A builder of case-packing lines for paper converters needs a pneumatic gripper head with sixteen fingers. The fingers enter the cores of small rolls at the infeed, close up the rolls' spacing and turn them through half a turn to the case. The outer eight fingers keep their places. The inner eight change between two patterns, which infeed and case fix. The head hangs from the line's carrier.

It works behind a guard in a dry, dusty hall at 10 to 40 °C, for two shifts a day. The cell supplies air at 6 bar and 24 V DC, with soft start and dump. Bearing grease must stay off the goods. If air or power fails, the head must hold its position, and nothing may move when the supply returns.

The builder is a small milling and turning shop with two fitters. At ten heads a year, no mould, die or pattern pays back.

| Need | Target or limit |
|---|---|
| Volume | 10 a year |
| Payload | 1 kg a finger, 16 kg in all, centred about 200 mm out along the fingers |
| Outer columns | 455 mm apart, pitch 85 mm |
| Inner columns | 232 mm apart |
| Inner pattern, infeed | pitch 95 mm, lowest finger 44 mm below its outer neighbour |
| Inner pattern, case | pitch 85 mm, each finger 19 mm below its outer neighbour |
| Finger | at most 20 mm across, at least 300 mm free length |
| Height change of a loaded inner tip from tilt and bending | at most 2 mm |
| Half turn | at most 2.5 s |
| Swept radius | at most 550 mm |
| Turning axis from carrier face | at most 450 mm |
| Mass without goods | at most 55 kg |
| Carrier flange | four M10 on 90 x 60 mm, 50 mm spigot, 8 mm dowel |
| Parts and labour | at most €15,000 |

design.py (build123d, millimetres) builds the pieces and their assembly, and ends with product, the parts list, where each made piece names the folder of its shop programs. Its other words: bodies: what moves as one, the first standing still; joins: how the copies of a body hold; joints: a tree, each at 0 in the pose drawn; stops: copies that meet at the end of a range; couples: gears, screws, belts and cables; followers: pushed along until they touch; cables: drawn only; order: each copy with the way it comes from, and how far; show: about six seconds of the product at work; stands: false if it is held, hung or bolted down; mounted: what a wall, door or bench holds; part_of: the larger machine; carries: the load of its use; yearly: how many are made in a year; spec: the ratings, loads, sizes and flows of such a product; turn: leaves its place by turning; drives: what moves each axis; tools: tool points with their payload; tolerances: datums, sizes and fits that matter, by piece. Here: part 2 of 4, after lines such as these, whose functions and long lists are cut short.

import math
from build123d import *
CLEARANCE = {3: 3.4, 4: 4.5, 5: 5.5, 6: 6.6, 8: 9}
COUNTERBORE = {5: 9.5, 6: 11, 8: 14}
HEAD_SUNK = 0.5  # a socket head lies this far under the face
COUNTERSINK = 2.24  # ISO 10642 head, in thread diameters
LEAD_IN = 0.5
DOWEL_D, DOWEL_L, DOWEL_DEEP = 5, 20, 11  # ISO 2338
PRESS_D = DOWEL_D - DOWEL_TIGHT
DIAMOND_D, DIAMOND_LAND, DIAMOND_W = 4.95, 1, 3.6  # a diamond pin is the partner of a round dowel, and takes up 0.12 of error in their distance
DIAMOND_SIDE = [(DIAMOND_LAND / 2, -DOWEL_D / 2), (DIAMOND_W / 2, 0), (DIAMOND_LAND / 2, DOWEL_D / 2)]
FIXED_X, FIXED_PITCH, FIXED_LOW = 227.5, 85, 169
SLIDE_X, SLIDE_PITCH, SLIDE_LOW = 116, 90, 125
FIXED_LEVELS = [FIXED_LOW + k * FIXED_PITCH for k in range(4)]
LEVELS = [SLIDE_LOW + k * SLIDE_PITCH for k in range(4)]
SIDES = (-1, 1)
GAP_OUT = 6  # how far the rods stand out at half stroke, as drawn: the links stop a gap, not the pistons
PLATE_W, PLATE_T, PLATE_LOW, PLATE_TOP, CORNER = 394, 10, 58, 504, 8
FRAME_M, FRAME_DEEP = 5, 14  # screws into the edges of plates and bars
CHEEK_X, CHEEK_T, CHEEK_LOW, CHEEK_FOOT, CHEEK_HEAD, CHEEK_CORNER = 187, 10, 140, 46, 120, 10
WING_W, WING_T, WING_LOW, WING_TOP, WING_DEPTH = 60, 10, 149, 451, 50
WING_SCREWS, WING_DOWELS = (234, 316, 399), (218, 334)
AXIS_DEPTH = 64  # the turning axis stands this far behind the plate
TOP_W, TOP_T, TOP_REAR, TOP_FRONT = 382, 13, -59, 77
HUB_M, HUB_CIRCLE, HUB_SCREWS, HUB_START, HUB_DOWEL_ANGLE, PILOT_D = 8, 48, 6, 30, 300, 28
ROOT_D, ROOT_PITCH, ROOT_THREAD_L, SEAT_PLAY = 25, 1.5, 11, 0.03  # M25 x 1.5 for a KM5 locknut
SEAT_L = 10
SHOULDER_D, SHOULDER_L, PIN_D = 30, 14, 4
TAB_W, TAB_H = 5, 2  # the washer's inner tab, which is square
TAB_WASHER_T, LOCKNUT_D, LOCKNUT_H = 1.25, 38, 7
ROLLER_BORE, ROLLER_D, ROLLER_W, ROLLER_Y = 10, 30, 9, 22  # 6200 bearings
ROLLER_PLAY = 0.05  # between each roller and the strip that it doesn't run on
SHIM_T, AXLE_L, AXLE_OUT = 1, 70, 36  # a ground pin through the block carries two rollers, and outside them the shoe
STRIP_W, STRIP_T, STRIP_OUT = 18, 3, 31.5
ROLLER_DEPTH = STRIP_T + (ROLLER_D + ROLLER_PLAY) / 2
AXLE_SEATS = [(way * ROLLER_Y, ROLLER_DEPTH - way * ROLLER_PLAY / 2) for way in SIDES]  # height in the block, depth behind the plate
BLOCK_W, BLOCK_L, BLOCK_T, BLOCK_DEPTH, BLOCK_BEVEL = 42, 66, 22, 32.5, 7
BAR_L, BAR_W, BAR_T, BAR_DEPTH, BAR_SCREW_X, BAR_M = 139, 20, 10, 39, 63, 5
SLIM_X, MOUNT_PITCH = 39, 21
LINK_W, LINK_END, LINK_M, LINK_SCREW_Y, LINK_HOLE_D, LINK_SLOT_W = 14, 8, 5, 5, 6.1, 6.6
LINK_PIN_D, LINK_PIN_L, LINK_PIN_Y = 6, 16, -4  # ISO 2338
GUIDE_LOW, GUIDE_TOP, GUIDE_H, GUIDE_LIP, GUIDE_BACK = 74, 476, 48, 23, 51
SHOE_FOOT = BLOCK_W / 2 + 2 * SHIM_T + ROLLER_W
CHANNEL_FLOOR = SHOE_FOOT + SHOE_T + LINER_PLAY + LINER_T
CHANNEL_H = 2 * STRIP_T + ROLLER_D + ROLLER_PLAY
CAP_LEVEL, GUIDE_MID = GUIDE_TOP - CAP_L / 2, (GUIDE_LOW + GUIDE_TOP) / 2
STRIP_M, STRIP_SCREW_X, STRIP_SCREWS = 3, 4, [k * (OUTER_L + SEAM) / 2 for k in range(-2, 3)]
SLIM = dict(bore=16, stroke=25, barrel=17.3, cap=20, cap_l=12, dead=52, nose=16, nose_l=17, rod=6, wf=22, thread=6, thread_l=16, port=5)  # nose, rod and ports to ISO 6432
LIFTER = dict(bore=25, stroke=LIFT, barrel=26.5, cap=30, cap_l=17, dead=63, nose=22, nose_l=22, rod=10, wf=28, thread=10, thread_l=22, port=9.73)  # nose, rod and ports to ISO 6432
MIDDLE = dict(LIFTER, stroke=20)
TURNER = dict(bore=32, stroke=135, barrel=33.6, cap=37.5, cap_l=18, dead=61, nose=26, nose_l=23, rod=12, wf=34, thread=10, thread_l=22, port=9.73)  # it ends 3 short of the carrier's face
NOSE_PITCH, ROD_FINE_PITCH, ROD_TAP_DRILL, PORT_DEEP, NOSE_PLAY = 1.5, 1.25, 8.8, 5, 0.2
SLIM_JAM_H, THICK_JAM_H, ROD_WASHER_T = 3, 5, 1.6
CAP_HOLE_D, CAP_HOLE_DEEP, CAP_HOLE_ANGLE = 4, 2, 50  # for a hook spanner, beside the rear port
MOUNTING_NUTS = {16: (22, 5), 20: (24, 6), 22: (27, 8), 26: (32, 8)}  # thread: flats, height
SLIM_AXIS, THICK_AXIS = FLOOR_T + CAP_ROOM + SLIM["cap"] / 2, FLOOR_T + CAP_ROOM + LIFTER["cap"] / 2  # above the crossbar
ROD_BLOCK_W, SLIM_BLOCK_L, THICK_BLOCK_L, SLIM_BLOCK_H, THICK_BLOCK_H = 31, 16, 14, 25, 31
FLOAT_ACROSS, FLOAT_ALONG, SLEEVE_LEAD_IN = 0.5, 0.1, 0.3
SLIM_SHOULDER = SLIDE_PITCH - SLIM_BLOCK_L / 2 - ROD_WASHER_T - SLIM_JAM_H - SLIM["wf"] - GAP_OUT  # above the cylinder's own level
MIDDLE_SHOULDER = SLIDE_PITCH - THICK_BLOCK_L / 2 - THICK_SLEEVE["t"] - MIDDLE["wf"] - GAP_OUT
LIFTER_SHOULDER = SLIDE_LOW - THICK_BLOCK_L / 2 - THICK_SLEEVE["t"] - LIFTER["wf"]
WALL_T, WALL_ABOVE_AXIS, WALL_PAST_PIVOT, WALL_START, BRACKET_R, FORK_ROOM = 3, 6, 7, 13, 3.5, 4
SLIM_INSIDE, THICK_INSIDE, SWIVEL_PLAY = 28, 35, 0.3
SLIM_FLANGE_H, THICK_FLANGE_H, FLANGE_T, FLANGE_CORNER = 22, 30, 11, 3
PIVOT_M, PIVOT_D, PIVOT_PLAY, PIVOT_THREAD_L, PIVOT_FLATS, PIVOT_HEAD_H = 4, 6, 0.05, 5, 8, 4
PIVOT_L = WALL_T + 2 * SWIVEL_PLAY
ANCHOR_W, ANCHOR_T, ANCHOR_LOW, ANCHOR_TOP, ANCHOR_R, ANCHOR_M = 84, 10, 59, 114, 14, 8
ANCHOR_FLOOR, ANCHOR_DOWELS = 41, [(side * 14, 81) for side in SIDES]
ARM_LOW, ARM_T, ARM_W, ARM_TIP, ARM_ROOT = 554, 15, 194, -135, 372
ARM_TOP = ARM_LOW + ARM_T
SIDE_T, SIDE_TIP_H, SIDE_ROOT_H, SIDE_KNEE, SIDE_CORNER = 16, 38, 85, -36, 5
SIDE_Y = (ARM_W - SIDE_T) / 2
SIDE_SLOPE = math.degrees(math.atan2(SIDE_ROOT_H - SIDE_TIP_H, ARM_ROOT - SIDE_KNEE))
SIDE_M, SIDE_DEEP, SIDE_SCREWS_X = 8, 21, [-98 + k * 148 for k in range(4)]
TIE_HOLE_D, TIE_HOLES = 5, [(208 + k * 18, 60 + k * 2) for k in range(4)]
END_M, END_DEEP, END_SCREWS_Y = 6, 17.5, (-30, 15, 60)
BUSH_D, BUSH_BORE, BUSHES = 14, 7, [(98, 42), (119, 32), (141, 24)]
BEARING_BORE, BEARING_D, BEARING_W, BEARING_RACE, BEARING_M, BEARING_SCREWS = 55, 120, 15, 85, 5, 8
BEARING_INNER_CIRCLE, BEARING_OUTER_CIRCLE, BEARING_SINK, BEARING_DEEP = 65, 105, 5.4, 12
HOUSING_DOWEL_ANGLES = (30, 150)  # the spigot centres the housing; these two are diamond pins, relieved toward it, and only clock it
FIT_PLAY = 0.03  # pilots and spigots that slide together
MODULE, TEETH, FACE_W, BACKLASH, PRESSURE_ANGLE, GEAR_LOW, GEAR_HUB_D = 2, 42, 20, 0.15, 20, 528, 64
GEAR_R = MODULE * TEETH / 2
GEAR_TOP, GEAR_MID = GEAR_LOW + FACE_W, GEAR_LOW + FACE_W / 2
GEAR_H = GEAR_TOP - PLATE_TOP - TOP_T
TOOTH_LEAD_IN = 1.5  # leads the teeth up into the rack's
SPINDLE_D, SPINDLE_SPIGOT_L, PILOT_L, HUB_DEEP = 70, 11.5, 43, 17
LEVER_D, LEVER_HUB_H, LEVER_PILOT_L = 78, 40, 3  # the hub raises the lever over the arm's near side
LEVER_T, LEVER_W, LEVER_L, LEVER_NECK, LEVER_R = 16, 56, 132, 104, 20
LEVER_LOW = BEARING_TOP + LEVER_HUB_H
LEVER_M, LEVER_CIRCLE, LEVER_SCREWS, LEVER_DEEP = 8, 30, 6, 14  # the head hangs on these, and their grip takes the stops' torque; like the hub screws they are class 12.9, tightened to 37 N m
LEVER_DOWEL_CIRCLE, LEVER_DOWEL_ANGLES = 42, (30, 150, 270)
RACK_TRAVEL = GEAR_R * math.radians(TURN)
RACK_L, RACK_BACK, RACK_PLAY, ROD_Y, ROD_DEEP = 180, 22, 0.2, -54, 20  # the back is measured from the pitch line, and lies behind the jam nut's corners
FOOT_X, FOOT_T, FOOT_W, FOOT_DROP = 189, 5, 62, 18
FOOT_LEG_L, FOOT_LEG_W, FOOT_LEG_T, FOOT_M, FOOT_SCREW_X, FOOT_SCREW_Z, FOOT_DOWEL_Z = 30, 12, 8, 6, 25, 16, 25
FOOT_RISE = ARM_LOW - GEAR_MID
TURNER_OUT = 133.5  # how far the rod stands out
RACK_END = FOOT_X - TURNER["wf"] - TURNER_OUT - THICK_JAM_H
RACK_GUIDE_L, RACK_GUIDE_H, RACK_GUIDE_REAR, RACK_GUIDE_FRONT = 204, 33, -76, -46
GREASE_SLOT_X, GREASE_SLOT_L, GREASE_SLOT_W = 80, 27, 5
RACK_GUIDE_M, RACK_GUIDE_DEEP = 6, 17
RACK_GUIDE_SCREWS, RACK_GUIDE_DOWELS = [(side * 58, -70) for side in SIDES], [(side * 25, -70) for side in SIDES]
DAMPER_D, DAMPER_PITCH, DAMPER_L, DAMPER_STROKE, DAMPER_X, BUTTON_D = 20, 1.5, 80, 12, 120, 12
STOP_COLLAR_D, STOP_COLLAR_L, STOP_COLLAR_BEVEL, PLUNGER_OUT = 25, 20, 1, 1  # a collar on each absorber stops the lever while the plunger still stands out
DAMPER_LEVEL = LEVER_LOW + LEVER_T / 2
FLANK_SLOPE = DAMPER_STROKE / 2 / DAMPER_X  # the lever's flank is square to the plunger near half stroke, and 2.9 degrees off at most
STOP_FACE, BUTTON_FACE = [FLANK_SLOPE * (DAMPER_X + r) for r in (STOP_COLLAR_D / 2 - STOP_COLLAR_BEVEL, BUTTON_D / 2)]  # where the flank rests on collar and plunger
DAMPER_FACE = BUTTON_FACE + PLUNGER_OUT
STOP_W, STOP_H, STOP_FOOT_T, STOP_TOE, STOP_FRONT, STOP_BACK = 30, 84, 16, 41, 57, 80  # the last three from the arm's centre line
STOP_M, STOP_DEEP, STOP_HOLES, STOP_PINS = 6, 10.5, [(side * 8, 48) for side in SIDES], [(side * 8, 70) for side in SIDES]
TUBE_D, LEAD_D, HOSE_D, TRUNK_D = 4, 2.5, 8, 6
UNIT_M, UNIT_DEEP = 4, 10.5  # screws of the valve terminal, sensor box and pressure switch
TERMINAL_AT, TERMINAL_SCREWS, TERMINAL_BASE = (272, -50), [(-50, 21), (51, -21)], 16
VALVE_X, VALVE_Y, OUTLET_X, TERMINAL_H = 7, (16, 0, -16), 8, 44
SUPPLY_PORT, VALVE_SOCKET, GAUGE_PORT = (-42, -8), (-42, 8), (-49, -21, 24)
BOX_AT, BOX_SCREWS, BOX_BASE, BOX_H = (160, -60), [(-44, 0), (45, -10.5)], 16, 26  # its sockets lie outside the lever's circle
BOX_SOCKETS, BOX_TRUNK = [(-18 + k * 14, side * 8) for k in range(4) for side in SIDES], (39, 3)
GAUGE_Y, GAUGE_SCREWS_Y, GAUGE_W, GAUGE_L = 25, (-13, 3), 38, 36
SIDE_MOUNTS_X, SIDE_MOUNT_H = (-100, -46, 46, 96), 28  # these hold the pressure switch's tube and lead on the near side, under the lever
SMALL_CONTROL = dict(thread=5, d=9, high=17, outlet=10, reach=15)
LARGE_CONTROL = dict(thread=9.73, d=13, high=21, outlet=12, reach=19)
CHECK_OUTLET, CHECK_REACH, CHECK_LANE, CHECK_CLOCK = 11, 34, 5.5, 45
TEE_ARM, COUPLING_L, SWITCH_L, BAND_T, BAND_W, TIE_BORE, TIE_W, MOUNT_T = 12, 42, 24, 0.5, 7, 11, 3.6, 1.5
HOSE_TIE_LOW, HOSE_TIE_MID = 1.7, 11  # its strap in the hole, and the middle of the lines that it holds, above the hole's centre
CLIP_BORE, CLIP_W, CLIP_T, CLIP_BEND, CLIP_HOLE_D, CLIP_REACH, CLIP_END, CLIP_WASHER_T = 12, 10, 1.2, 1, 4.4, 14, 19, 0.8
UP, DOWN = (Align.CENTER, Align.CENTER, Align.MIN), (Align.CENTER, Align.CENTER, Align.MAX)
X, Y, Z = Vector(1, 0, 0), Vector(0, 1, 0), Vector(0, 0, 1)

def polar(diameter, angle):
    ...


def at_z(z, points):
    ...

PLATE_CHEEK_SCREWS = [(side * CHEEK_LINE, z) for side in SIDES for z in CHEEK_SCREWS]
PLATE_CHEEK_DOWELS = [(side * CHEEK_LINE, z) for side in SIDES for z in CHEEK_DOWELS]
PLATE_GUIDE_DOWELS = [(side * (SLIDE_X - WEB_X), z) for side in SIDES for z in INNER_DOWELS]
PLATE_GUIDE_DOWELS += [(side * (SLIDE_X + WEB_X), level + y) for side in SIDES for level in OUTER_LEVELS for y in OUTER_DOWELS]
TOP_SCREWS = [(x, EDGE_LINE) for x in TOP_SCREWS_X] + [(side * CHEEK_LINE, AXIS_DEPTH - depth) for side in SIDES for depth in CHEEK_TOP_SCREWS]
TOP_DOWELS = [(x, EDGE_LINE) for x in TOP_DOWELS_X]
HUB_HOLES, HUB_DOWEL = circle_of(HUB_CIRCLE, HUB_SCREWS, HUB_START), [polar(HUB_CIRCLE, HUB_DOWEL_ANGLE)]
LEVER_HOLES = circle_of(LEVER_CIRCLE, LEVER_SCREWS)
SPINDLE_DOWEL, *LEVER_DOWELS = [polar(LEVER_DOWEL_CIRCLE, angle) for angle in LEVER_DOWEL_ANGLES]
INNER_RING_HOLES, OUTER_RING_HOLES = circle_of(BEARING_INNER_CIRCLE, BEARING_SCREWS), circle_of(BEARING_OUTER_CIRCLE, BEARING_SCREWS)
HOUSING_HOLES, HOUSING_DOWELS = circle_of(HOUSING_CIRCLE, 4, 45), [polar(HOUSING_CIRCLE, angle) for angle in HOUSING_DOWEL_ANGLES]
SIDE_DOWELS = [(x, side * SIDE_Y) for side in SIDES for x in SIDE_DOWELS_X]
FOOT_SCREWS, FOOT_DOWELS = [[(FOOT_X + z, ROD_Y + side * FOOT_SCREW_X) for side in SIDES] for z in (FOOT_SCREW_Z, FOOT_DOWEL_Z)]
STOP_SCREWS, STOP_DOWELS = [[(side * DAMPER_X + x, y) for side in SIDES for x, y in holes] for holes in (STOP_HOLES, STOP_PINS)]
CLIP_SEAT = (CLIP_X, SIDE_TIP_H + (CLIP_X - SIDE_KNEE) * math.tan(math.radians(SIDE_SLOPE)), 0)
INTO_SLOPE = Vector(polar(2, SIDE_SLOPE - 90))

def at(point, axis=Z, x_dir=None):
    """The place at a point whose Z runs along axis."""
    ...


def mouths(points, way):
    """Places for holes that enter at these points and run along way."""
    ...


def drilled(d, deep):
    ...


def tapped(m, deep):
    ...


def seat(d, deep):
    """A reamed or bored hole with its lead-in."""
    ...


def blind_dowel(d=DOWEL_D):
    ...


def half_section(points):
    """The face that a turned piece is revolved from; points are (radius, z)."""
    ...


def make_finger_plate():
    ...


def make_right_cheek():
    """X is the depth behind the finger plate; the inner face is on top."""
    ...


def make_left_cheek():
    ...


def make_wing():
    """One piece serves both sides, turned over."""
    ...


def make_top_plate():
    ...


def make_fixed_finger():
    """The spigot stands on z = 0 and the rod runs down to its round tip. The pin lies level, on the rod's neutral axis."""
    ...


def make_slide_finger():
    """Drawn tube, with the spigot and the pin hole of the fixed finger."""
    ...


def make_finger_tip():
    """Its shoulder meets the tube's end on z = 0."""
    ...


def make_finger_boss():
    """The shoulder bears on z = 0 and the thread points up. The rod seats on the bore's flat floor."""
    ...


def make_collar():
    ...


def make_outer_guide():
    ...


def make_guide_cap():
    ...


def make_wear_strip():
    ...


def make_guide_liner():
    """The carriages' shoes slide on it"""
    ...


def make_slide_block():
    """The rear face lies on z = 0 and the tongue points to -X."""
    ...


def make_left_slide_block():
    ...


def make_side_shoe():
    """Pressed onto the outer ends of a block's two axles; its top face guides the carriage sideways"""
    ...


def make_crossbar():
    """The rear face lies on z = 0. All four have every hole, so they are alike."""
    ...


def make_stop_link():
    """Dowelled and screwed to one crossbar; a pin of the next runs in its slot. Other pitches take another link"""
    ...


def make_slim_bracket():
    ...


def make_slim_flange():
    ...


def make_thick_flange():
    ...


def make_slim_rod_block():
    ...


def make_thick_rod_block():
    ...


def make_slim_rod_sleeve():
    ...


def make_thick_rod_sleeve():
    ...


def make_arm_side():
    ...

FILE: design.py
def tooth_gap():
    """One involute gap of the gear, centred on +X."""
    pressure = math.radians(PRESSURE_ANGLE)
    base, root, tip = GEAR_R * math.cos(pressure), GEAR_R - 1.25 * MODULE, GEAR_R + 1.1 * MODULE
    half = (math.pi * MODULE / 2 + BACKLASH) / (2 * GEAR_R) - (math.tan(pressure) - pressure)
    radii = [root + (tip - root) * (k / 6) ** 1.5 for k in range(7)]
    flank = [polar(2 * r, math.degrees(half + math.tan(math.acos(base / r)) - math.acos(base / r))) for r in radii]
    other = [(x, -y) for x, y in flank]
    with BuildSketch() as gap:
        with BuildLine():
            Spline(*flank)
            Line(flank[-1], other[-1])
            Spline(*other)
            ThreePointArc(other[0], (root, 0), flank[0])
        make_face()
    return gap.sketch


def make_gear():
    """The hub stands on z = 0; a tooth points to +X."""
    gap = tooth_gap()
    with BuildPart() as gear:
        Cylinder(GEAR_HUB_D / 2, GEAR_H, align=UP)
        with BuildSketch(Plane.XY.offset(GEAR_H)):
            Circle(GEAR_R + MODULE)
            with PolarLocations(0, TEETH, start_angle=180 / TEETH):
                add(gap, mode=Mode.SUBTRACT)
        extrude(amount=-FACE_W)
        tip = GEAR_R + MODULE
        revolve(half_section([(tip - TOOTH_LEAD_IN, GEAR_H), (tip + 1, GEAR_H), (tip + 1, GEAR_H - TOOTH_LEAD_IN - 1)]), Axis.Z, mode=Mode.SUBTRACT)
        with Locations((0, 0, GEAR_H)):
            seat(PILOT_D, GEAR_H)
            with Locations(*HUB_HOLES):
                drilled(CLEARANCE[HUB_M], GEAR_H)
            with Locations(*HUB_DOWEL):
                seat(PRESS_D, GEAR_H)
    return gear.part


def make_rack():
    """The pitch line runs along X with a tooth at the origin; the teeth point to +Y."""
    step, slope = math.pi * MODULE, math.tan(math.radians(PRESSURE_ANGLE))
    half, deep = step / 4 + BACKLASH / 2, 1.25 * MODULE
    with BuildPart() as rack:
        with BuildSketch():
            with Locations((RACK_END, MODULE)):
                Rectangle(RACK_L, RACK_BACK + MODULE, align=(Align.MAX, Align.MAX))
            with Locations(*[((k + 0.5) * step, 0) for k in range(math.floor((RACK_END - RACK_L) / step), math.ceil(RACK_END / step))]):
                Polygon((deep * slope - half, -deep), (half - deep * slope, -deep), (half + deep * slope, deep), (-half - deep * slope, deep), align=None, mode=Mode.SUBTRACT)
        extrude(amount=FACE_W / 2, both=True)
        with mouths([(RACK_END, ROD_Y + GEAR_R, 0)], -X):
            drilled(TURNER["thread"], ROD_DEEP)
            drilled(ROD_TAP_DRILL, ROD_DEEP + 2 * ROD_FINE_PITCH)
    return rack.part


RACK_CHANNEL = -GEAR_R - RACK_BACK - RACK_PLAY


def make_rack_guide():
    """Hangs from the arm plate at z = 0; its channel opens toward the gear."""
    with BuildPart() as guide:
        with Locations((0, (RACK_GUIDE_REAR + RACK_GUIDE_FRONT) / 2, 0)):
            Box(RACK_GUIDE_L, RACK_GUIDE_FRONT - RACK_GUIDE_REAR, RACK_GUIDE_H, align=DOWN)
        with Locations((0, RACK_CHANNEL, -FOOT_RISE)):
            Box(RACK_GUIDE_L, RACK_GUIDE_H, FACE_W + 2 * RACK_PLAY, align=(Align.CENTER, Align.MIN, Align.CENTER), mode=Mode.SUBTRACT)
        with BuildSketch(Plane.XZ):
            with Locations(*[(side * GREASE_SLOT_X, -FOOT_RISE) for side in SIDES]):
                SlotOverall(GREASE_SLOT_L, GREASE_SLOT_W)
        extrude(amount=-RACK_GUIDE_REAR, mode=Mode.SUBTRACT)
        with Locations(*RACK_GUIDE_SCREWS):
            tapped(RACK_GUIDE_M, RACK_GUIDE_DEEP)
        with Locations(*RACK_GUIDE_DOWELS):
            blind_dowel()
    return guide.part


def make_cylinder_foot():
    """The cylinder's shoulder bears on z = 0; the legs at +Y lie under the arm plate."""
    with BuildPart() as foot:
        with BuildSketch() as plate:
            with Locations((0, (FOOT_RISE - FOOT_DROP) / 2)):
                Rectangle(FOOT_W, FOOT_RISE + FOOT_DROP)
            chamfer(plate.vertices().group_by(Axis.Y)[0], 2 * CORNER)
            Circle((TURNER["nose"] + NOSE_PLAY) / 2, mode=Mode.SUBTRACT)
        extrude(amount=FOOT_T)
        with Locations(*[(side * (FOOT_W - FOOT_LEG_W) / 2, FOOT_RISE - FOOT_LEG_T / 2, 0) for side in SIDES]):
            Box(FOOT_LEG_W, FOOT_LEG_T, FOOT_LEG_L, align=DOWN)
        with mouths([(side * FOOT_SCREW_X, FOOT_RISE, -FOOT_SCREW_Z) for side in SIDES], -Y):
            drilled(CLEARANCE[FOOT_M], FOOT_LEG_T)
        with mouths([(side * FOOT_SCREW_X, FOOT_RISE, -FOOT_DOWEL_Z) for side in SIDES], -Y):
            seat(DOWEL_D, FOOT_LEG_T)
    return foot.part


LEVER_PILOT_R = (BEARING_BORE - FIT_PLAY) / 2
LEVER_HUB_PROFILE = [(LEVER_PILOT_R - LEAD_IN, -LEVER_PILOT_L), (LEVER_PILOT_R, LEAD_IN - LEVER_PILOT_L), (LEVER_PILOT_R, 0), (LEVER_D / 2, 0), (LEVER_D / 2, LEVER_HUB_H)]


def make_lever_hub():
    """Clamps the bearing's inner ring to the spindle with its face at z = 0, and carries the stop lever"""
    with BuildPart() as hub:
        revolve(half_section([(0, -LEVER_PILOT_L), *LEVER_HUB_PROFILE, (0, LEVER_HUB_H)]), Axis.Z)
        for holes, m in ((LEVER_HOLES, LEVER_M), (INNER_RING_HOLES, BEARING_M)):
            with Locations(*at_z(LEVER_HUB_H, holes)):
                drilled(CLEARANCE[m], LEVER_HUB_H + LEVER_PILOT_L)
        with mouths([(*SPINDLE_DOWEL, -LEVER_PILOT_L)], Z):
            blind_dowel()
        with Locations(*at_z(LEVER_HUB_H, LEVER_DOWELS)):
            blind_dowel(PRESS_D)
    return hub.part


def make_stop_lever():
    """Its hardened tip has radial flanks, which meet the shock absorbers"""
    flank = [(0, LEVER_W / 2), (-LEVER_NECK, FLANK_SLOPE * LEVER_NECK), (-LEVER_L, FLANK_SLOPE * LEVER_L)]
    with BuildPart() as lever:
        with BuildSketch() as plan:
            Circle(LEVER_D / 2)
            Polygon(*flank, *[(x, -y) for x, y in reversed(flank)], align=None)
            fillet([v for v in plan.vertices() if -LEVER_L + 1 < v.X < 0 and abs(v.Y) > 1], LEVER_R)
        extrude(amount=LEVER_T)
        for holes, m in ((LEVER_HOLES, LEVER_M), (INNER_RING_HOLES, BEARING_M)):
            with Locations(*at_z(LEVER_T, holes)):
                drilled(CLEARANCE[m], LEVER_T)
        with mouths(at_z(0, LEVER_DOWELS), Z):
            seat(DOWEL_D, LEVER_T)
    return lever.part


def make_stop_bar():
    """Holds one shock absorber, whose thread sets an end of the turn. A dowel and a diamond pin take its thrust, and the screws in its toe its moment"""
    with BuildPart() as bar:
        with BuildSketch(Plane.YZ) as side:
            with BuildLine():
                Polyline((STOP_TOE, 0), (STOP_BACK, 0), (STOP_BACK, STOP_H), (STOP_FRONT, STOP_H), (STOP_FRONT, STOP_FOOT_T), (STOP_TOE, STOP_FOOT_T), close=True)
            make_face()
            fillet([v for v in side.vertices() if (round(v.X), round(v.Y)) == (STOP_FRONT, STOP_FOOT_T)], BRACKET_R)
        extrude(amount=STOP_W / 2, both=True)
        with Locations(*at_z(STOP_FOOT_T, STOP_HOLES)):
            drilled(CLEARANCE[STOP_M], STOP_FOOT_T)
        with mouths([(0, STOP_FRONT, DAMPER_LEVEL - ARM_TOP)], Y):
            drilled(DAMPER_D, STOP_BACK - STOP_FRONT)
        with mouths(at_z(0, STOP_PINS), Z):
            blind_dowel()
    return bar.part


# ---------------------------------------------------------------- bought parts

SOCKET_HEAD = {4: (7, 3), 5: (8.5, 4), 6: (10, 5), 8: (13, 6)}  # ISO 4762: head, key
FLAT_HEAD_KEY = {3: 2, 5: 3}  # ISO 10642
HEX_HEAD = {4: (7, 2.8), 8: (13, 5.3)}  # ISO 4017: flats, height


def hexagon(flats, z=0):
    with BuildSketch(Plane.XY.offset(z)) as sketch:
        RegularPolygon(flats / 2, 6, major_radius=False)
    return sketch.sketch


def make_cap_screw(m, length):
    head, key = SOCKET_HEAD[m]
    with BuildPart() as screw:
        revolve(half_section([(0, -length), (0.4 * m, -length), (m / 2, 0.1 * m - length), (m / 2, 0), (head / 2, 0), (head / 2, 0.9 * m), (head / 2 - 0.1 * m, m), (0, m)]), Axis.Z)
        extrude(hexagon(key, m), -0.55 * m, mode=Mode.SUBTRACT)
    return screw.part


def make_flat_screw(m, length):
    head = COUNTERSINK * m / 2
    with BuildPart() as screw:
        revolve(half_section([(0, -length), (0.4 * m, -length), (m / 2, 0.1 * m - length), (m / 2, m / 2 - head), (head, 0), (0, 0)]), Axis.Z)
        extrude(hexagon(FLAT_HEAD_KEY[m]), -0.44 * m, mode=Mode.SUBTRACT)
    return screw.part


def make_hex_bolt(m, length):
    flats, high = HEX_HEAD[m]
    with BuildPart() as bolt:
        extrude(hexagon(flats), high)
        revolve(half_section([(0, 0), (flats, 0), (flats, high - flats / 4), (flats / 2, high), (0, high)]), Axis.Z, mode=Mode.INTERSECT)
        revolve(half_section([(0, -length), (0.4 * m, -length), (m / 2, 0.1 * m - length), (m / 2, 0), (0, 0)]), Axis.Z)
    return bolt.part


def make_pivot_bolt():
    """Hex head bolt, tightened with a spanner from the rear; its ground shoulder stands on z = 0."""
    m, r, collar = PIVOT_M, (PIVOT_D - PIVOT_PLAY) / 2, PIVOT_L + 0.8
    with BuildPart() as bolt:
        extrude(hexagon(PIVOT_FLATS, collar), PIVOT_L + PIVOT_HEAD_H - collar)
        chamfer(bolt.faces().sort_by(Axis.Z)[-1].edges(), 0.4)
        shank = [(0.4 * m, -PIVOT_THREAD_L), (m / 2, 0.1 * m - PIVOT_THREAD_L), (m / 2, -0.8), (0.39 * m, -0.8), (0.39 * m, 0), (r, 0), (r, PIVOT_L)]
        revolve(half_section([(0, -PIVOT_THREAD_L), *shank, (0.58 * PIVOT_FLATS, PIVOT_L), (0.58 * PIVOT_FLATS, collar), (0, collar)]), Axis.Z)
    return bolt.part


def make_nut(m, flats, high):
    with BuildPart() as nut:
        extrude(hexagon(flats), high)
        bevel = min(0.05 * flats, high / 4)
        revolve(half_section([(m / 2, 0), (flats / 2, 0), (0.58 * flats, bevel), (0.58 * flats, high - bevel), (flats / 2, high), (m / 2, high)]), Axis.Z, mode=Mode.INTERSECT)
    return nut.part


def make_ring(bore, d, high):
    """A washer or shim."""
    with BuildPart() as ring:
        revolve(half_section([(bore / 2, 0), (d / 2, 0), (d / 2, high), (bore / 2, high)]), Axis.Z)
    return ring.part


def make_mounting_nut(d):
    return make_nut(d, *MOUNTING_NUTS[d])


def make_dowel(d, length):
    with BuildPart() as dowel:
        Cylinder(d / 2, length, align=UP)
        chamfer(dowel.edges().filter_by(GeomType.CIRCLE), 0.1 * d)
    return dowel.part


def make_diamond_pin():
    """A dowel whose upper half is relieved toward X, where its round partner stands; the two lands that are left bear across that line."""
    with BuildPart() as pin:
        Cylinder(DOWEL_D / 2, DOWEL_L / 2, align=UP)
        Cylinder(DIAMOND_D / 2, DOWEL_L, align=UP)
        chamfer([edge for ends in (0, -1) for edge in pin.edges().group_by(Axis.Z)[ends]], LEAD_IN)
        with BuildSketch(Plane.XY.offset(DOWEL_L)):
            Circle(DOWEL_D)
            Polygon(*DIAMOND_SIDE, *[(-x, -y) for x, y in DIAMOND_SIDE], align=None, mode=Mode.SUBTRACT)
        extrude(amount=-DOWEL_L / 2, mode=Mode.SUBTRACT)
    return pin.part


def make_spring_pin():
    with BuildPart() as pin:
        Cylinder(PIN_D / 2, SHOULDER_D - 2)
        Cylinder(0.3 * PIN_D, SHOULDER_D, mode=Mode.SUBTRACT)
        Box(0.5, PIN_D, SHOULDER_D, align=(Align.CENTER, Align.MAX, Align.CENTER), mode=Mode.SUBTRACT)
    return pin.part


def make_locknut():
    """DIN 981 KM5."""
    with BuildPart() as nut:
        revolve(half_section([(ROOT_D / 2, 0), (16, 0), (LOCKNUT_D / 2, 1.7), (LOCKNUT_D / 2, LOCKNUT_H - 0.6), (LOCKNUT_D / 2 - 0.6, LOCKNUT_H), (ROOT_D / 2 + 0.7, LOCKNUT_H), (ROOT_D / 2, LOCKNUT_H - 0.7)]), Axis.Z)
        with PolarLocations(LOCKNUT_D / 2, 4):
            Box(4, 5, LOCKNUT_H, align=UP, mode=Mode.SUBTRACT)
    return nut.part


def make_tab_washer():
    """DIN 5406 MB5: the inner tab lies in the boss's keyway, and one outer tab is bent into a slot of the nut."""
    with BuildPart() as washer:
        with BuildSketch():
            Circle(16)
            with PolarLocations(17, 13, start_angle=360 / 14, angular_range=360 * 13 / 14):
                Rectangle(5, 4.6)
            with Locations((16.5, 0)):
                Rectangle(4, 4.6)
            Circle(ROOT_D / 2 + 0.05, mode=Mode.SUBTRACT)
            with Locations((-ROOT_D / 2, 0)):
                Rectangle(2 * TAB_H, TAB_W)
        extrude(amount=TAB_WASHER_T)
        with Locations((18.5 - TAB_WASHER_T / 2, 0, 0)):
            Box(TAB_WASHER_T, 4.6, 5, align=UP)
    return washer.part


def make_roller_inner():
    return make_ring(ROLLER_BORE, 16.4, ROLLER_W)


def make_roller_outer():
    with BuildPart() as ring:
        revolve(half_section([(8.25, 0.3), (12.5, 0.3), (12.5, 0), (ROLLER_D / 2, 0), (ROLLER_D / 2, ROLLER_W), (12.5, ROLLER_W), (12.5, ROLLER_W - 0.3), (8.25, ROLLER_W - 0.3)]), Axis.Z)
    return ring.part


def bearing_race():
    """Radius and height of the crossed rollers' track, and half its diagonal."""
    return BEARING_RACE / 2, BEARING_W / 2, 4.2


def make_bearing_outer():
    r, z, h = bearing_race()
    with BuildPart() as ring:
        revolve(half_section([(r + 0.25, 0), (BEARING_D / 2 - 0.75, 0), (BEARING_D / 2, 0.75), (BEARING_D / 2, BEARING_W), (r + 0.25, BEARING_W), (r + 0.25, z + h), (r + 0.25 + h, z), (r + 0.25, z - h)]), Axis.Z)
        with Locations(*at_z(BEARING_W, OUTER_RING_HOLES)):
            drilled(CLEARANCE[BEARING_M], BEARING_W)
            drilled(COUNTERBORE[BEARING_M], BEARING_SINK)
    return ring.part


def make_bearing_inner():
    r, z, h = bearing_race()
    with BuildPart() as ring:
        track = [(r - 0.25, 0), (r - 0.25, z - h), (r, z - h), (r + h, z), (r, z + h), (r - 0.25, z + h), (r - 0.25, BEARING_W)]
        revolve(half_section([(BEARING_BORE / 2, 0.75), (BEARING_BORE / 2 + 0.75, 0), *track, (BEARING_BORE / 2, BEARING_W)]), Axis.Z)
        with Locations(*at_z(BEARING_W, INNER_RING_HOLES)):
            drilled(BEARING_M, BEARING_W)
    return ring.part


def make_shaft_seal():
    section = [(9.3, 0), (10, 1), (10, 9), (9.3, 10), (7.6, 10), (7.2, 9.5), (7.2, 2.8), (3, 2.8), (2.5, 4.2), (3.6, 6), (3.6, 8.8), (3, 9.5), (2.3, 9.5), (0, 7.2), (2, 2.8), (2.2, 0)]
    with BuildPart() as seal:
        revolve(half_section([(SPINDLE_D / 2 + r, z) for r, z in section]), Axis.Z)
    return seal.part


def port_levels(size):
    """Where the front and the rear port lie behind a cylinder's shoulder."""
    return -size["cap_l"] / 2, size["cap_l"] / 2 - size["dead"] - size["stroke"]


def make_cylinder_body(size):
    """The shoulder lies on z = 0, the nose points up and the ports face +Y."""
    cap, barrel, nose, cap_l, end = size["cap"] / 2, size["barrel"] / 2, size["nose"] / 2, size["cap_l"], -size["dead"] - size["stroke"]
    outside = [
        (0, end), (cap - 1, end), (cap, end + 1), (cap, end + cap_l), (barrel, end + cap_l + 1), (barrel, -cap_l - 1), (cap, -cap_l), (cap, -0.5), (cap - 0.5, 0),
        (nose, 0), (nose, size["nose_l"] - 1), (nose - 1, size["nose_l"]),
    ]
    gland = size["rod"] / 2 + 0.05
    inside = [(gland, size["nose_l"]), (gland, -cap_l), (size["bore"] / 2, -cap_l), (size["bore"] / 2, end + cap_l), (0, end + cap_l)]
    with BuildPart() as body:
        revolve(half_section(outside + inside), Axis.Z)
        for z in port_levels(size):
            with mouths([(0, cap, z)], -Y):
                drilled(size["port"], PORT_DEEP)
        for z, way in zip(port_levels(size), (-1, 1)):
            with mouths([(0, cap - PORT_DEEP, z)], way * Z):
                drilled(2, cap_l)  # air way from the port into the barrel
        outward = Vector(polar(2, 90 + CAP_HOLE_ANGLE))
        with mouths([outward * cap + Z * port_levels(size)[1]], -outward):
            drilled(CAP_HOLE_D, CAP_HOLE_DEEP)
    return body.part


def make_cylinder_rod(size):
    """Piston and rod, drawn right in."""
    low, high = size["cap_l"] - size["dead"] - size["stroke"], -size["cap_l"] - size["stroke"]
    piston, rod, thread, tip = size["bore"] / 2 - 0.05, size["rod"] / 2, size["thread"] / 2, size["wf"] + size["thread_l"]
    step = [(rod, size["wf"]), (thread, size["wf"])] if rod > thread else []
    with BuildPart() as piece:
        revolve(half_section([(0, low), (piston, low), (piston, high), (rod, high), *step, (thread, tip - 0.6), (thread - 0.6, tip), (0, tip)]), Axis.Z)
        with Locations(*[(side * (1.85 * rod), 0, size["wf"] - 2.5) for side in SIDES]):
            Box(2 * rod, 2 * rod, 4, mode=Mode.SUBTRACT)  # spanner flats
    return piece.part


def push_in(length):
    """A push-in socket for the tube, standing on the current place."""
    Cylinder(TUBE_D + 0.25, length - 2, align=UP)
    Cylinder(TUBE_D - 0.75, length, align=UP)
    with Locations((0, 0, length)):
        drilled(TUBE_D, min(length, 8))


def make_flow_control(size):
    """Banjo flow control: it seats on z = 0 and the tube goes in from +X."""
    r, high = size["d"] / 2, size["high"]
    with BuildPart() as valve:
        revolve(half_section([(0, -4), (size["thread"] / 2, -4), (size["thread"] / 2, 0), (r, 0), (r, high - 0.6), (r - 0.6, high), (r / 2, high), (r / 2, high - 1), (0, high - 1)]), Axis.Z)
        with Locations((0, 0, high - 1)):
            Box(r, 0.8, 1.2, align=DOWN, mode=Mode.SUBTRACT)  # slot of the needle
        with Locations(at((0, 0, size["outlet"]), X)):
            push_in(size["reach"])
            drilled(1.5, 0.5)
            Cylinder(0.75, size["reach"], align=UP, mode=Mode.SUBTRACT)
        with Locations((0, 0, size["outlet"])):
            drilled(1.5, size["outlet"] + 4)
    return valve.part


def make_check_valve():
    """Pilot-operated check valve on a banjo bolt; supply and pilot go in from +X."""
    with BuildPart() as valve:
        Cylinder(TURNER["port"] / 2, 4, align=DOWN)
        Cylinder(6.5, 16, align=UP)
        extrude(hexagon(10, 16), 3)
        with Locations((17, 0, CHECK_OUTLET)):
            Box(23, 22, 15)
        fillet(valve.edges().filter_by(Axis.X).filter_by(lambda edge: edge.length > 20), 1.5)
        with Locations(*[at((CHECK_REACH - 8, side * CHECK_LANE, CHECK_OUTLET), X) for side in SIDES]):
            push_in(8)
        with Locations((0, 0, CHECK_OUTLET)):
            drilled(2, CHECK_OUTLET + 4)
        with mouths([(0, 0, CHECK_OUTLET)], Vector(CHECK_REACH - 8, -CHECK_LANE, 0)):
            drilled(2, CHECK_REACH - 6)  # from the supply socket to the port
    return valve.part


def make_tee():
    """The run lies along X and the branch points up."""
    with BuildPart() as tee:
        Sphere(TUBE_D)
        with Locations(*[at((0, 0, 0), way) for way in (X, -X, Z)]):
            Cylinder(TUBE_D + 0.25, TEE_ARM - 2, align=UP)
            Cylinder(TUBE_D - 0.75, TEE_ARM, align=UP)
        with Locations(*[at(way * TEE_ARM, way) for way in (X, -X, Z)]):
            drilled(TUBE_D, TEE_ARM)
    return tee.part


def switch_height(size):
    return size["barrel"] / 2 + BAND_T + 3.5


def make_switch_band(size):
    with BuildPart() as band:
        Cylinder(size["barrel"] / 2 + BAND_T, BAND_W)
        Cylinder(size["barrel"] / 2, BAND_W, mode=Mode.SUBTRACT)
    return band.part


def make_cylinder_switch(size):
    """Magnetic switch in the holder that tightens its band; it lies at +Y and its lead leaves at +Z."""
    r = size["barrel"] / 2
    with BuildPart() as switch:
        with Locations((0, switch_height(size), 0)):
            Box(6, 9, SWITCH_L - 8)
            Cylinder(2.5, SWITCH_L)
        with Locations(Rot(0, 0, math.degrees(6 / r)) * Pos(0, r + 3, 0)):
            Box(12, 7, 9)
        Cylinder(r, SWITCH_L, mode=Mode.SUBTRACT)
        Cylinder(r + BAND_T, BAND_W, mode=Mode.SUBTRACT)
    return switch.part


def make_lead_coupling():
    """An M8 plug and socket, screwed together."""
    half = [(2.2, 0), (3.2, 7), (4.2, 8), (4.2, 16), (3.6, 16), (3.6, 17), (4.8, 17)]
    with BuildPart() as coupling:
        revolve(half_section([(0, 0), *half, *[(r, COUPLING_L - z) for r, z in reversed(half)], (0, COUPLING_L)]), Axis.Z)
    return coupling.part


def make_cable_tie():
    """Drawn closed round a bundle that runs along Z."""
    with BuildPart() as tie:
        Cylinder(TIE_BORE / 2 + 1, TIE_W)
        with Locations((TIE_BORE / 2 + 2, 0, 0)):
            Box(3.6, 5, TIE_W + 2)
        Cylinder(TIE_BORE / 2, 2 * TIE_W, mode=Mode.SUBTRACT)
    return tie.part


def make_tie_mount():
    """Adhesive base on z = 0 with its tie; the bundle runs along Y."""
    with BuildPart() as mount:
        with BuildSketch():
            RectangleRounded(19, 19, 1.5)
        extrude(amount=MOUNT_T)
        Box(7, 6, MOUNT_T + 1, align=UP)
        with Locations(at((0, 0, MOUNT_T + 1 + TIE_BORE / 2), Y)):
            Cylinder(TIE_BORE / 2 + 1, 2.5)
            Cylinder(TIE_BORE / 2, 6, mode=Mode.SUBTRACT)
    return mount.part


def make_hose_tie():
    """Drawn closed through a hole of the arm's side, at the origin, and round the lines that run along Z on its edge."""
    with BuildPart() as tie:
        with BuildSketch() as strap:
            with Locations((0, HOSE_TIE_LOW)):
                Rectangle(SIDE_T, HOSE_TIE_MID - HOSE_TIE_LOW, align=(Align.CENTER, Align.MIN))
            with Locations((0, HOSE_TIE_MID)):
                Circle(SIDE_T / 2)
            inside = strap.sketch
            offset(amount=1)
            with Locations((SIDE_T / 2 + 2, HOSE_TIE_MID)):
                Rectangle(3.6, 5)
            add(inside, mode=Mode.SUBTRACT)
        extrude(amount=TIE_W / 2, both=True)
    return tie.part


CLIP_HEIGHT, CLIP_LEGS = CLIP_BORE / 2 + CLIP_T, 2 * CLIP_T + 0.2


def make_bundle_clip():
    """Nylon P-clip; its lower leg lies on z = 0 with the screw hole at the origin, and the bundle runs along Y."""
    r, bend, upper = (CLIP_BORE + CLIP_T) / 2, CLIP_BEND + CLIP_T / 2, CLIP_LEGS - CLIP_T / 2
    fall = math.degrees(math.asin((CLIP_HEIGHT - upper - bend) / (r + bend)))
    knee, end = polar(2 * (r + bend), fall)[0] - CLIP_REACH, CLIP_END - CLIP_REACH
    with BuildPart() as clip:
        with BuildLine(Plane.XZ) as path:
            Line((end, CLIP_T / 2), (-CLIP_REACH, CLIP_T / 2))
            CenterArc((-CLIP_REACH, CLIP_HEIGHT), r, -90, -270 - fall)
            CenterArc((knee, upper + bend), bend, 180 - fall, 90 + fall)
            Line((knee, upper), (end, upper))
        with BuildSketch(Plane((end, 0, CLIP_T / 2), Y, -X)):
            Rectangle(CLIP_W, CLIP_T)
        sweep(path=path.line)
        with Locations((0, 0, CLIP_LEGS)):
            drilled(CLIP_HOLE_D, CLIP_LEGS)
        fillet(clip.edges().filter_by(Axis.Z).group_by(Axis.X)[-1], 0.4 * CLIP_W)
    return clip.part


def make_cable_bush():
    with BuildPart() as bush:
        revolve(half_section([(BUSH_BORE / 2, ARM_T), (BUSH_BORE / 2, -4), (BUSH_BORE / 2 + 2, -5), (9, -5), (10.5, -3), (10.5, 0), (BUSH_D / 2, 0), (BUSH_D / 2, ARM_T)]), Axis.Z)
    return bush.part


def make_damper_body():
    """Threaded over its length; the front face lies on z = 0"""
    with BuildPart() as body:
        Cylinder(DAMPER_D / 2, DAMPER_L, align=DOWN)
        chamfer(body.edges().filter_by(GeomType.CIRCLE), 1)
        drilled(BUTTON_D + 0.1, 6)
        with Locations((0, 0, -6)):
            drilled(6.1, 6)
        with Locations((0, 0, -12)):
            drilled(13.1, DAMPER_STROKE + 8)
    return body.part


def make_damper_plunger():
    """Drawn pushed right in; the unit's own spring pushes it out"""
    low = -20 - DAMPER_STROKE
    with BuildPart() as plunger:
        revolve(half_section([(0, 0), (BUTTON_D / 2, 0), (BUTTON_D / 2, -5), (3, -5), (3, low + 8), (6.5, low + 8), (6.5, low), (0, low)]), Axis.Z)
    return plunger.part

def make_stop_collar():
    """Screws onto the absorber's nose; its lock nut bears on z = 0"""
    with BuildPart() as collar:
        Cylinder(STOP_COLLAR_D / 2, STOP_COLLAR_L, align=UP)
        chamfer(collar.edges().sort_by(Axis.Z)[-1], STOP_COLLAR_BEVEL)
        with Locations((0, 0, STOP_COLLAR_L)):
            drilled(DAMPER_D, STOP_COLLAR_L)
    return collar.part


def make_valve_terminal():
    """Three 5/3 valves with a coil at each end, on a manifold with the supply block and the M12 socket"""
    with BuildPart() as terminal:
        Box(110, 52, TERMINAL_BASE, align=UP)
        with Locations(*[(VALVE_X, y) for y in VALVE_Y]):
            Box(36, 15, TERMINAL_H - 6, align=UP)
            Box(76, 14, TERMINAL_H - 10, align=UP)
        with Locations((SUPPLY_PORT[0], 0)):
            Box(16, 32, TERMINAL_H - 6, align=UP)
        with Locations(VALVE_SOCKET, SUPPLY_PORT):
            Cylinder(7, TERMINAL_H, align=UP)
        with Locations((*SUPPLY_PORT, TERMINAL_H)):
            drilled(HOSE_D, 14)
        with Locations(*at_z(TERMINAL_H - 8, [(VALVE_X + side * OUTLET_X, y) for y in VALVE_Y for side in SIDES]), Vector(GAUGE_PORT) - 8 * Z):
            push_in(8)
        with Locations(*at_z(TERMINAL_BASE, TERMINAL_SCREWS)):
            drilled(CLEARANCE[UNIT_M], TERMINAL_BASE)
    return terminal.part


def make_sensor_box():
    """Eight M8 sockets and the M16 socket of the trunk cable"""
    with BuildPart() as box:
        with BuildSketch():
            RectangleRounded(100, 30, 4)
        extrude(amount=BOX_BASE)
        with Locations(*BOX_SOCKETS):
            Cylinder(4.5, BOX_H, align=UP)
        with Locations(BOX_TRUNK):
            Cylinder(8, BOX_H, align=UP)
        with Locations(*at_z(BOX_BASE, BOX_SCREWS)):
            drilled(CLEARANCE[UNIT_M], BOX_BASE)
    return box.part


def make_pressure_switch():
    """Its lug bears on the arm's end at x = 0; tube and lead leave toward -Y."""
    with BuildPart() as switch:
        with Locations((-GAUGE_W + 14, 0, 0)):
            Box(28, GAUGE_L, 19)
            fillet(switch.edges().filter_by(Axis.Y), 1.5)
            with Locations((0, GAUGE_L / 2 + 2, 0)):
                Box(18, 4, 10)
            with Locations((0, GAUGE_L / 2 + 6, 0)):
                Box(28, 5, 17)
            with Locations(at((0, GAUGE_L / 2 + 8, 0), Y)):
                Cylinder(4.5, 6, align=UP)  # setting screw
            with Locations(at((0, -10, -9.5), -Z), at((0, 3, -9.5), -Z)):
                Cylinder(3, 4, align=UP)
        with Locations((-GAUGE_W / 2, sum(GAUGE_SCREWS_Y) / 2, 0)):
            Box(GAUGE_W, 25, 12)
        with Locations(at((-18, -GAUGE_L / 2, 0), -Y)):
            push_in(9)
        with Locations(at((-30, -GAUGE_L / 2, 0), -Y)):
            Cylinder(4, 9, align=UP)
        with mouths([(-GAUGE_W, y, 0) for y in GAUGE_SCREWS_Y], X):
            drilled(CLEARANCE[UNIT_M], GAUGE_W)
            drilled(7.5, 7)
    return switch.part


def make_supply_plug():
    """Quick coupling or M12 plug at the carrier's end of a line"""
    with BuildPart() as plug:
        revolve(half_section([(0, 0), (5.5, 0), (7, 6), (7, 24), (8, 24), (8, 33), (6, 33), (6, 42), (0, 42)]), Axis.Z)
    return plug.part


# ---------------------------------------------------------------- places


def upright(x, z, depth, turn=0):
    """Stands a piece that is drawn flat behind the finger plate."""
    return at((x, -depth, z), -Y, X) * Rot(0, 0, turn)


def from_front(x, z, y):
    """Stands a screw or dowel with its head toward the fingers' tips."""
    return at((x, y, z), Y, X)


def on_axis(z, point=(0, 0), axis=Z):
    """A place measured from the turning axis."""
    return at((point[0], point[1] - AXIS_DEPTH, z), axis)


def half_turn(side):
    return 0 if side > 0 else 180


def end_of(place, point, way):
    """A point and a direction of a placed piece."""
    start = (place * Pos(point)).position
    return start, (place * Pos(Vector(point) + way)).position - start


ROOTS = [upright(side * FIXED_X, z, WING_DEPTH - WING_T / 2) for z in FIXED_LEVELS for side in SIDES]
ROOTS += [upright(side * SLIDE_X, z, BLOCK_DEPTH - SEAT_L) for z in LEVELS for side in SIDES]
ROLLERS = [at((side * SLIDE_X + way * BLOCK_W / 2, -depth, z + y), way * X) for z in LEVELS for side in SIDES for way in SIDES for y, depth in AXLE_SEATS]
AXLES = [at((side * (SLIDE_X + AXLE_OUT), -depth, z + y), -side * X) for z in LEVELS for side in SIDES for y, depth in AXLE_SEATS]
SHOES = [at((side * (SLIDE_X + SHOE_FOOT), -ROLLER_DEPTH, z), side * X, (0, ROLLER_PLAY, 2 * ROLLER_Y)) for z in LEVELS for side in SIDES]
STRIPS = [upright(side * SLIDE_X + way * STRIP_OUT, GUIDE_MID, 0, half_turn(way)) for side in SIDES for way in SIDES]
STRIPS += [at((side * SLIDE_X + way * STRIP_OUT, -CHANNEL_H, GUIDE_MID), Y, way * X) for side in SIDES for way in SIDES]
LINERS = [at((side * (SLIDE_X + CHANNEL_FLOOR), -ROLLER_DEPTH, GUIDE_MID), -side * X, Z) for side in SIDES]
LINKS = [(-SLIM_X, 0), (SLIM_X, 0), (0, 1), (-SLIM_X, 2), (SLIM_X, 2)]  # station, level
LINK_DEPTH = BAR_DEPTH - BAR_T
SLIM_STATIONS = [(side * SLIM_X, LEVELS[level]) for level in (0, 2) for side in SIDES]
SLIMS = [at((x, -BAR_DEPTH - SLIM_AXIS, z + SLIM_SHOULDER), Z, -X) for x, z in SLIM_STATIONS]
THICKS = [at((0, -BAR_DEPTH - THICK_AXIS, z), Z, -X) for z in (LIFTER_SHOULDER, LEVELS[1] + MIDDLE_SHOULDER)]
SLIM_SLEEVES = [at((x, -BAR_DEPTH - SLIM_AXIS, z + SLIDE_PITCH + SLIM_BLOCK_L / 2 + FLOAT_ALONG), -Z, X) for x, z in SLIM_STATIONS]
THICK_SLEEVES = [at((0, -BAR_DEPTH - THICK_AXIS, z - THICK_BLOCK_L / 2), Z, X) for z in LEVELS[::2]]
PIVOTS = [place * at((-side * (inside / 2 - SWIVEL_PLAY), 0, FLANGE_T / 2), -side * X, Z) for places, inside in ((SLIMS, SLIM_INSIDE), (THICKS, THICK_INSIDE)) for place in places for side in SIDES]
FOOT_PLACE = at((FOOT_X, ROD_Y - AXIS_DEPTH, GEAR_MID), -X, -Y)
TURNER_PLACE = FOOT_PLACE * Rot(0, 0, -90 - CHECK_CLOCK)
DAMPERS = [on_axis(DAMPER_LEVEL, (side * DAMPER_X, DAMPER_FACE), -Y) for side in SIDES]
STOP_COLLARS = [on_axis(DAMPER_LEVEL, (side * DAMPER_X, STOP_FACE + STOP_COLLAR_L), -Y) for side in SIDES]
TERMINAL_PLACE, BOX_PLACE = on_axis(ARM_TOP, TERMINAL_AT), on_axis(ARM_TOP, BOX_AT)
GAUGE_PLACE = on_axis(ARM_LOW + ARM_T / 2, (ARM_TIP, GAUGE_Y))
NEAR_SIDE, FAR_SIDE = [upright(0, ARM_TOP, AXIS_DEPTH - side * SIDE_Y) for side in SIDES]
HOSE_TIE_PLACE = NEAR_SIDE * at(TIE_HOLES[-1], -X, Z)
CLIP_PLACE = FAR_SIDE * at(CLIP_SEAT, -INTO_SLOPE, polar(2, SIDE_SLOPE))


def on_port(place, size, port, turn):
    """A fitting on a cylinder's front (0) or rear (1) port; at turn 0 its outlet points along the cylinder's -X."""
    return place * at((0, size["cap"] / 2, port_levels(size)[port]), Y, -X) * Rot(0, 0, turn)


def at_magnet(size, out):
    """Beside the piston of a rod that stands this far out."""
    return Pos(0, 0, out - size["stroke"] - size["dead"] / 2)


ARCHES = [(0, 0, 0, -Y), (0, 1, 26, Z - 2 * Y), (1, 0, 20, Z), (1, 1, 26, Z - Y)]  # pair, port, how far its outlets point up toward their tee, the tee's branch
SMALL_CONTROLS = [on_port(SLIMS[2 * pair + k], SLIM, port, (rise, 180 - rise)[k]) for pair, port, rise, _ in ARCHES for k in range(2)]
LIFT_CONTROLS = [on_port(THICKS[0], LIFTER, port, turn) for port, turn in ((0, -30), (1, 15))]
MIDDLE_CONTROLS = [on_port(THICKS[1], MIDDLE, port, turn) for port, turn in ((0, -5), (1, 20))]
CHECK_VALVES = [on_port(TURNER_PLACE, TURNER, port, turn) for port, turn in ((0, -90), (1, 90))]
SLIM_SWITCHES = [SLIMS[k] * at_magnet(SLIM, GAP_OUT) for k in (1, 3)]
THICK_SWITCHES = [THICKS[0] * at_magnet(LIFTER, 4), THICKS[1] * at_magnet(MIDDLE, GAP_OUT)]
TURNER_SWITCHES = [TURNER_PLACE * at_magnet(TURNER, out) * Rot(0, 0, -75) * Rot(0, turn, 0) for out, turn in ((TURNER_OUT, 180), (TURNER_OUT - RACK_TRAVEL, 0))]

PAIR_DEPTH = BAR_DEPTH + SLIM_AXIS + SLIM["cap"] / 2 + SMALL_CONTROL["outlet"]
PAIR_TEES = [at((0, -PAIR_DEPTH, LEVELS[2 * pair] + SLIM_SHOULDER + port_levels(SLIM)[port] + 22 * math.sin(math.radians(rise))), way, X) for pair, port, rise, way in ARCHES]
RUN_X, RUN_DEPTH = 79, GUIDE_H + MOUNT_T + 1 + TIE_BORE / 2  # the bundles on the inner guides
SIDE_TEES = [at((72, -depth, z), -X - 2 * Y, Z) for depth, z in ((58, 265), (62, 212))]  # level with the middle cylinder's ports at half their travel
TOP_TEES = [at((-72, -68, 420), (0.8, -0.5, -0.36), (0.41, 0, 0.91)), at((-35, -78, 433), -Y, X)]
CHECK_WAY = end_of(CHECK_VALVES[0], (0, 0, 0), Z)[1]
ARM_TEES = [CHECK_VALVES[0] * at((x, side * CHECK_LANE, CHECK_OUTLET), way, X) for x, side, way in ((82, 1, Y), (108, -1, 2 * Z + Y))]
TEES = PAIR_TEES + SIDE_TEES + TOP_TEES + ARM_TEES
COUPLINGS = [at((4, -102, 17), (37, 0, 20)), at((57, -84, 128), (13, 4, 34)), at((30, -103, 263), (-40, 0, -10)), at((75, -69, 398), (-8, 0, 34))]
TIE_MOUNTS = [(-RUN_X, z) for z in (192, 314, 362)] + [(RUN_X, z) for z in (112, 312, 352, 404)]
SIDE_MOUNTS = [at((x, SIDE_T / 2 - SIDE_Y - AXIS_DEPTH, ARM_TOP + SIDE_MOUNT_H), Y, Z) for x in SIDE_MOUNTS_X]
MOUNT_PLACES = [upright(x, z, GUIDE_H) for x, z in TIE_MOUNTS] + SIDE_MOUNTS
LOOP = [  # the bundle from the head to the arm: body, point, direction
    ("head", (58, -84, 441), (10, -3, -1)), ("head", (124, -112, 437), (10, -4, 0)), ("head", (200, -128, 441), (10, 1, 0)),
    ("arm", (274, -46, 462), (3.5, 7.5, 5)), ("arm", (305, 47, 561), (2, 5.5, 8)),
    # Beyond the arm's far side it makes a bight, which the half turn draws out
    ("arm", (346, 157, 704), (2, 6, 7.5)), ("arm", (335, 158, 752), (-5.5, -6, 6)), ("arm", (308, 116, 747), (-2, -6, -7.5)), ("arm", (301, 61, 669), (0.3, -7, -7)),
    ("arm", *end_of(CLIP_PLACE, (-CLIP_REACH, 0, CLIP_HEIGHT), -Y)), ("arm", (298, -14, 663), (-2, -8, 2)),
]
SERVICE_LOOP = [
    ("head", (66, -56, 452), (-6, 2, 7)), ("head", (30, -25, 471), (-9, 5, 1)), ("head", (-4, -19, 473), (-10, -2, 0.5)),
    ("head", (-21, -40, 478), (-1, -10, 2)), ("head", (-10, -68, 483), (7, -7, 0)), ("head", (26, -80, 467), (7, -1, -7)),
]
TIED = LOOP[:4]
PLUGS = [at((357, -184, 394), -Z), at((452, -172, 644), (1, 0, -2)), at((466, -158, 678), (1, 0, -2))]  # where the carrier takes over
DIAMOND_PINS = {  # by the pieces that they locate
    "Cheek": [upright(x, z, -DOWEL_L / 2, 90) for x, z in PLATE_CHEEK_DOWELS[1::2]],
    "Wing": [at((side * (CHEEK_X - DOWEL_L / 2), -WING_DEPTH, WING_DOWELS[1]), side * X, Z) for side in SIDES],
    "Top": [on_axis(PLATE_TOP + DOWEL_L / 2, TOP_DOWELS[1]) * Rot(180, 0, 0)],
    "Guide": [upright(x, z, -DOWEL_L / 2, 90) for x, z in PLATE_GUIDE_DOWELS[1::2]],
    "Anchor": [upright(*ANCHOR_DOWELS[1], -DOWEL_L / 2)],
    "Lever": [on_axis(LEVER_LOW - DOWEL_L / 2, LEVER_DOWELS[1]) * Rot(0, 0, sum(LEVER_DOWEL_ANGLES[1:]) / 2 + 90)],
    "Side": [on_axis(ARM_TOP - DOWEL_L / 2, point) for point in SIDE_DOWELS[::2]],
    "Housing": [on_axis(ARM_TOP - DOWEL_L / 2, point) * Rot(0, 0, angle) for point, angle in zip(HOUSING_DOWELS, HOUSING_DOWEL_ANGLES)],
    "Foot": [on_axis(ARM_LOW + DOWEL_L / 2, FOOT_DOWELS[1]) * Rot(180, 0, 90)],
    "Stop bar": [on_axis(ARM_TOP - DOWEL_L / 2, point) for point in STOP_DOWELS[1::2]],
}


if __name__ == "__main__":
    frame_screw, top_screw, side_screw = make_cap_screw(FRAME_M, 16), make_cap_screw(FRAME_M, 20), make_cap_screw(SIDE_M, 25)
    strip_screw, bar_screw, dowel = make_flat_screw(STRIP_M, 10), make_flat_screw(BAR_M, 12), make_dowel(DOWEL_D, DOWEL_L)
    diamond_pin = make_diamond_pin()
    wing, outer_guide, guide_cap, wear_strip, liner = make_wing(), make_outer_guide(), make_guide_cap(), make_wear_strip(), make_guide_liner()
    fixed_finger, slide_finger, tip, boss, collar = make_fixed_finger(), make_slide_finger(), make_finger_tip(), make_finger_boss(), make_collar()
    spring_pin, tab_washer, locknut = make_spring_pin(), make_tab_washer(), make_locknut()
    block, left_block, shoe, crossbar, tongue_screw = make_slide_block(), make_left_slide_block(), make_side_shoe(), make_crossbar(), make_flat_screw(BAR_M, 16)
    link, arm_side, stop_bar = make_stop_link(), make_arm_side(), make_stop_bar()
    shim, roller_inner, roller_outer = make_ring(ROLLER_BORE, 16, SHIM_T), make_roller_inner(), make_roller_outer()
    axle, link_pin, link_screw = make_dowel(ROLLER_BORE, AXLE_L), make_dowel(LINK_PIN_D, LINK_PIN_L), make_cap_screw(LINK_M, 12)
    anchor_bolt, anchor_washer, pivot_bolt = make_hex_bolt(ANCHOR_M, 20), make_ring(8.4, 16, 1.6), make_pivot_bolt()
    slim_bracket, slim_flange, thick_flange = make_slim_bracket(), make_slim_flange(), make_thick_flange()
    slim_block, thick_block, slim_screw, thick_screw = make_slim_rod_block(), make_thick_rod_block(), make_cap_screw(BAR_M, 35), make_cap_screw(BAR_M, 40)
    slim_sleeve, thick_sleeve, rod_washer = make_slim_rod_sleeve(), make_thick_rod_sleeve(), make_ring(6.4, 12, ROD_WASHER_T)
    slim_body, slim_rod, slim_nose_nut, slim_jam_nut = make_cylinder_body(SLIM), make_cylinder_rod(SLIM), make_mounting_nut(SLIM["nose"]), make_nut(6, 10, SLIM_JAM_H)
    thick_nose_nut, jam_nut, damper_nut = make_mounting_nut(LIFTER["nose"]), make_nut(10, 16, THICK_JAM_H), make_mounting_nut(DAMPER_D)
    small_control, large_control, check_valve, tee = make_flow_control(SMALL_CONTROL), make_flow_control(LARGE_CONTROL), make_check_valve(), make_tee()
    slim_switch, thick_switch, turner_switch = make_cylinder_switch(SLIM), make_cylinder_switch(LIFTER), make_cylinder_switch(TURNER)
    slim_band, thick_band, turner_band = make_switch_band(SLIM), make_switch_band(LIFTER), make_switch_band(TURNER)
    coupling, tie, tie_mount, bush, plug = make_lead_coupling(), make_cable_tie(), make_tie_mount(), make_cable_bush(), make_supply_plug()
    end_screw, guide_screw, foot_screw, stop_screw = make_cap_screw(END_M, 25), make_cap_screw(RACK_GUIDE_M, 30), make_cap_screw(FOOT_M, 20), make_cap_screw(STOP_M, 25)
    hub_screw, lever_screw, ring_screw = make_cap_screw(HUB_M, 50), make_cap_screw(LEVER_M, 70), make_cap_screw(BEARING_M, 65)
    unit_screw, gauge_screw, damper, plunger = make_cap_screw(UNIT_M, 25), make_cap_screw(UNIT_M, 40), make_damper_body(), make_damper_plunger()
    stop_collar = make_stop_collar()
    sunk = {m: m + HEAD_SUNK for m in COUNTERBORE}
    assembly = Compound(children=[
        upright(0, 0, 0) * make_finger_plate(),  # Finger plate-1
        at((-CHEEK_X, 0, 0), -X, -Y) * make_left_cheek(),  # Left cheek-1
        at((CHEEK_X, 0, 0), -X, -Y) * make_right_cheek(),  # Right cheek-1
        *[at((side * CHEEK_X, -WING_DEPTH, 0), -side * Y, side * X) * wing for side in SIDES],  # Wing
        on_axis(PLATE_TOP) * make_top_plate(),  # Top plate-1
        *[from_front(x, z, PLATE_T - sunk[FRAME_M]) * frame_screw for x, z in PLATE_CHEEK_SCREWS],  # Cheek screw
        *[from_front(x, z, -DOWEL_L / 2) * dowel for x, z in PLATE_CHEEK_DOWELS[::2]],  # Cheek dowel
        *[at((side * (CHEEK_X - CHEEK_T + sunk[FRAME_M]), -WING_DEPTH, z), -side * X) * frame_screw for side in SIDES for z in WING_SCREWS],  # Wing screw
        *[at((side * (CHEEK_X - DOWEL_L / 2), -WING_DEPTH, WING_DOWELS[0]), side * X) * dowel for side in SIDES],  # Wing dowel
        *[on_axis(PLATE_TOP + TOP_T - sunk[FRAME_M], point) * top_screw for point in TOP_SCREWS],  # Top screw
        on_axis(PLATE_TOP - DOWEL_L / 2, TOP_DOWELS[0]) * dowel,  # Top dowel-1
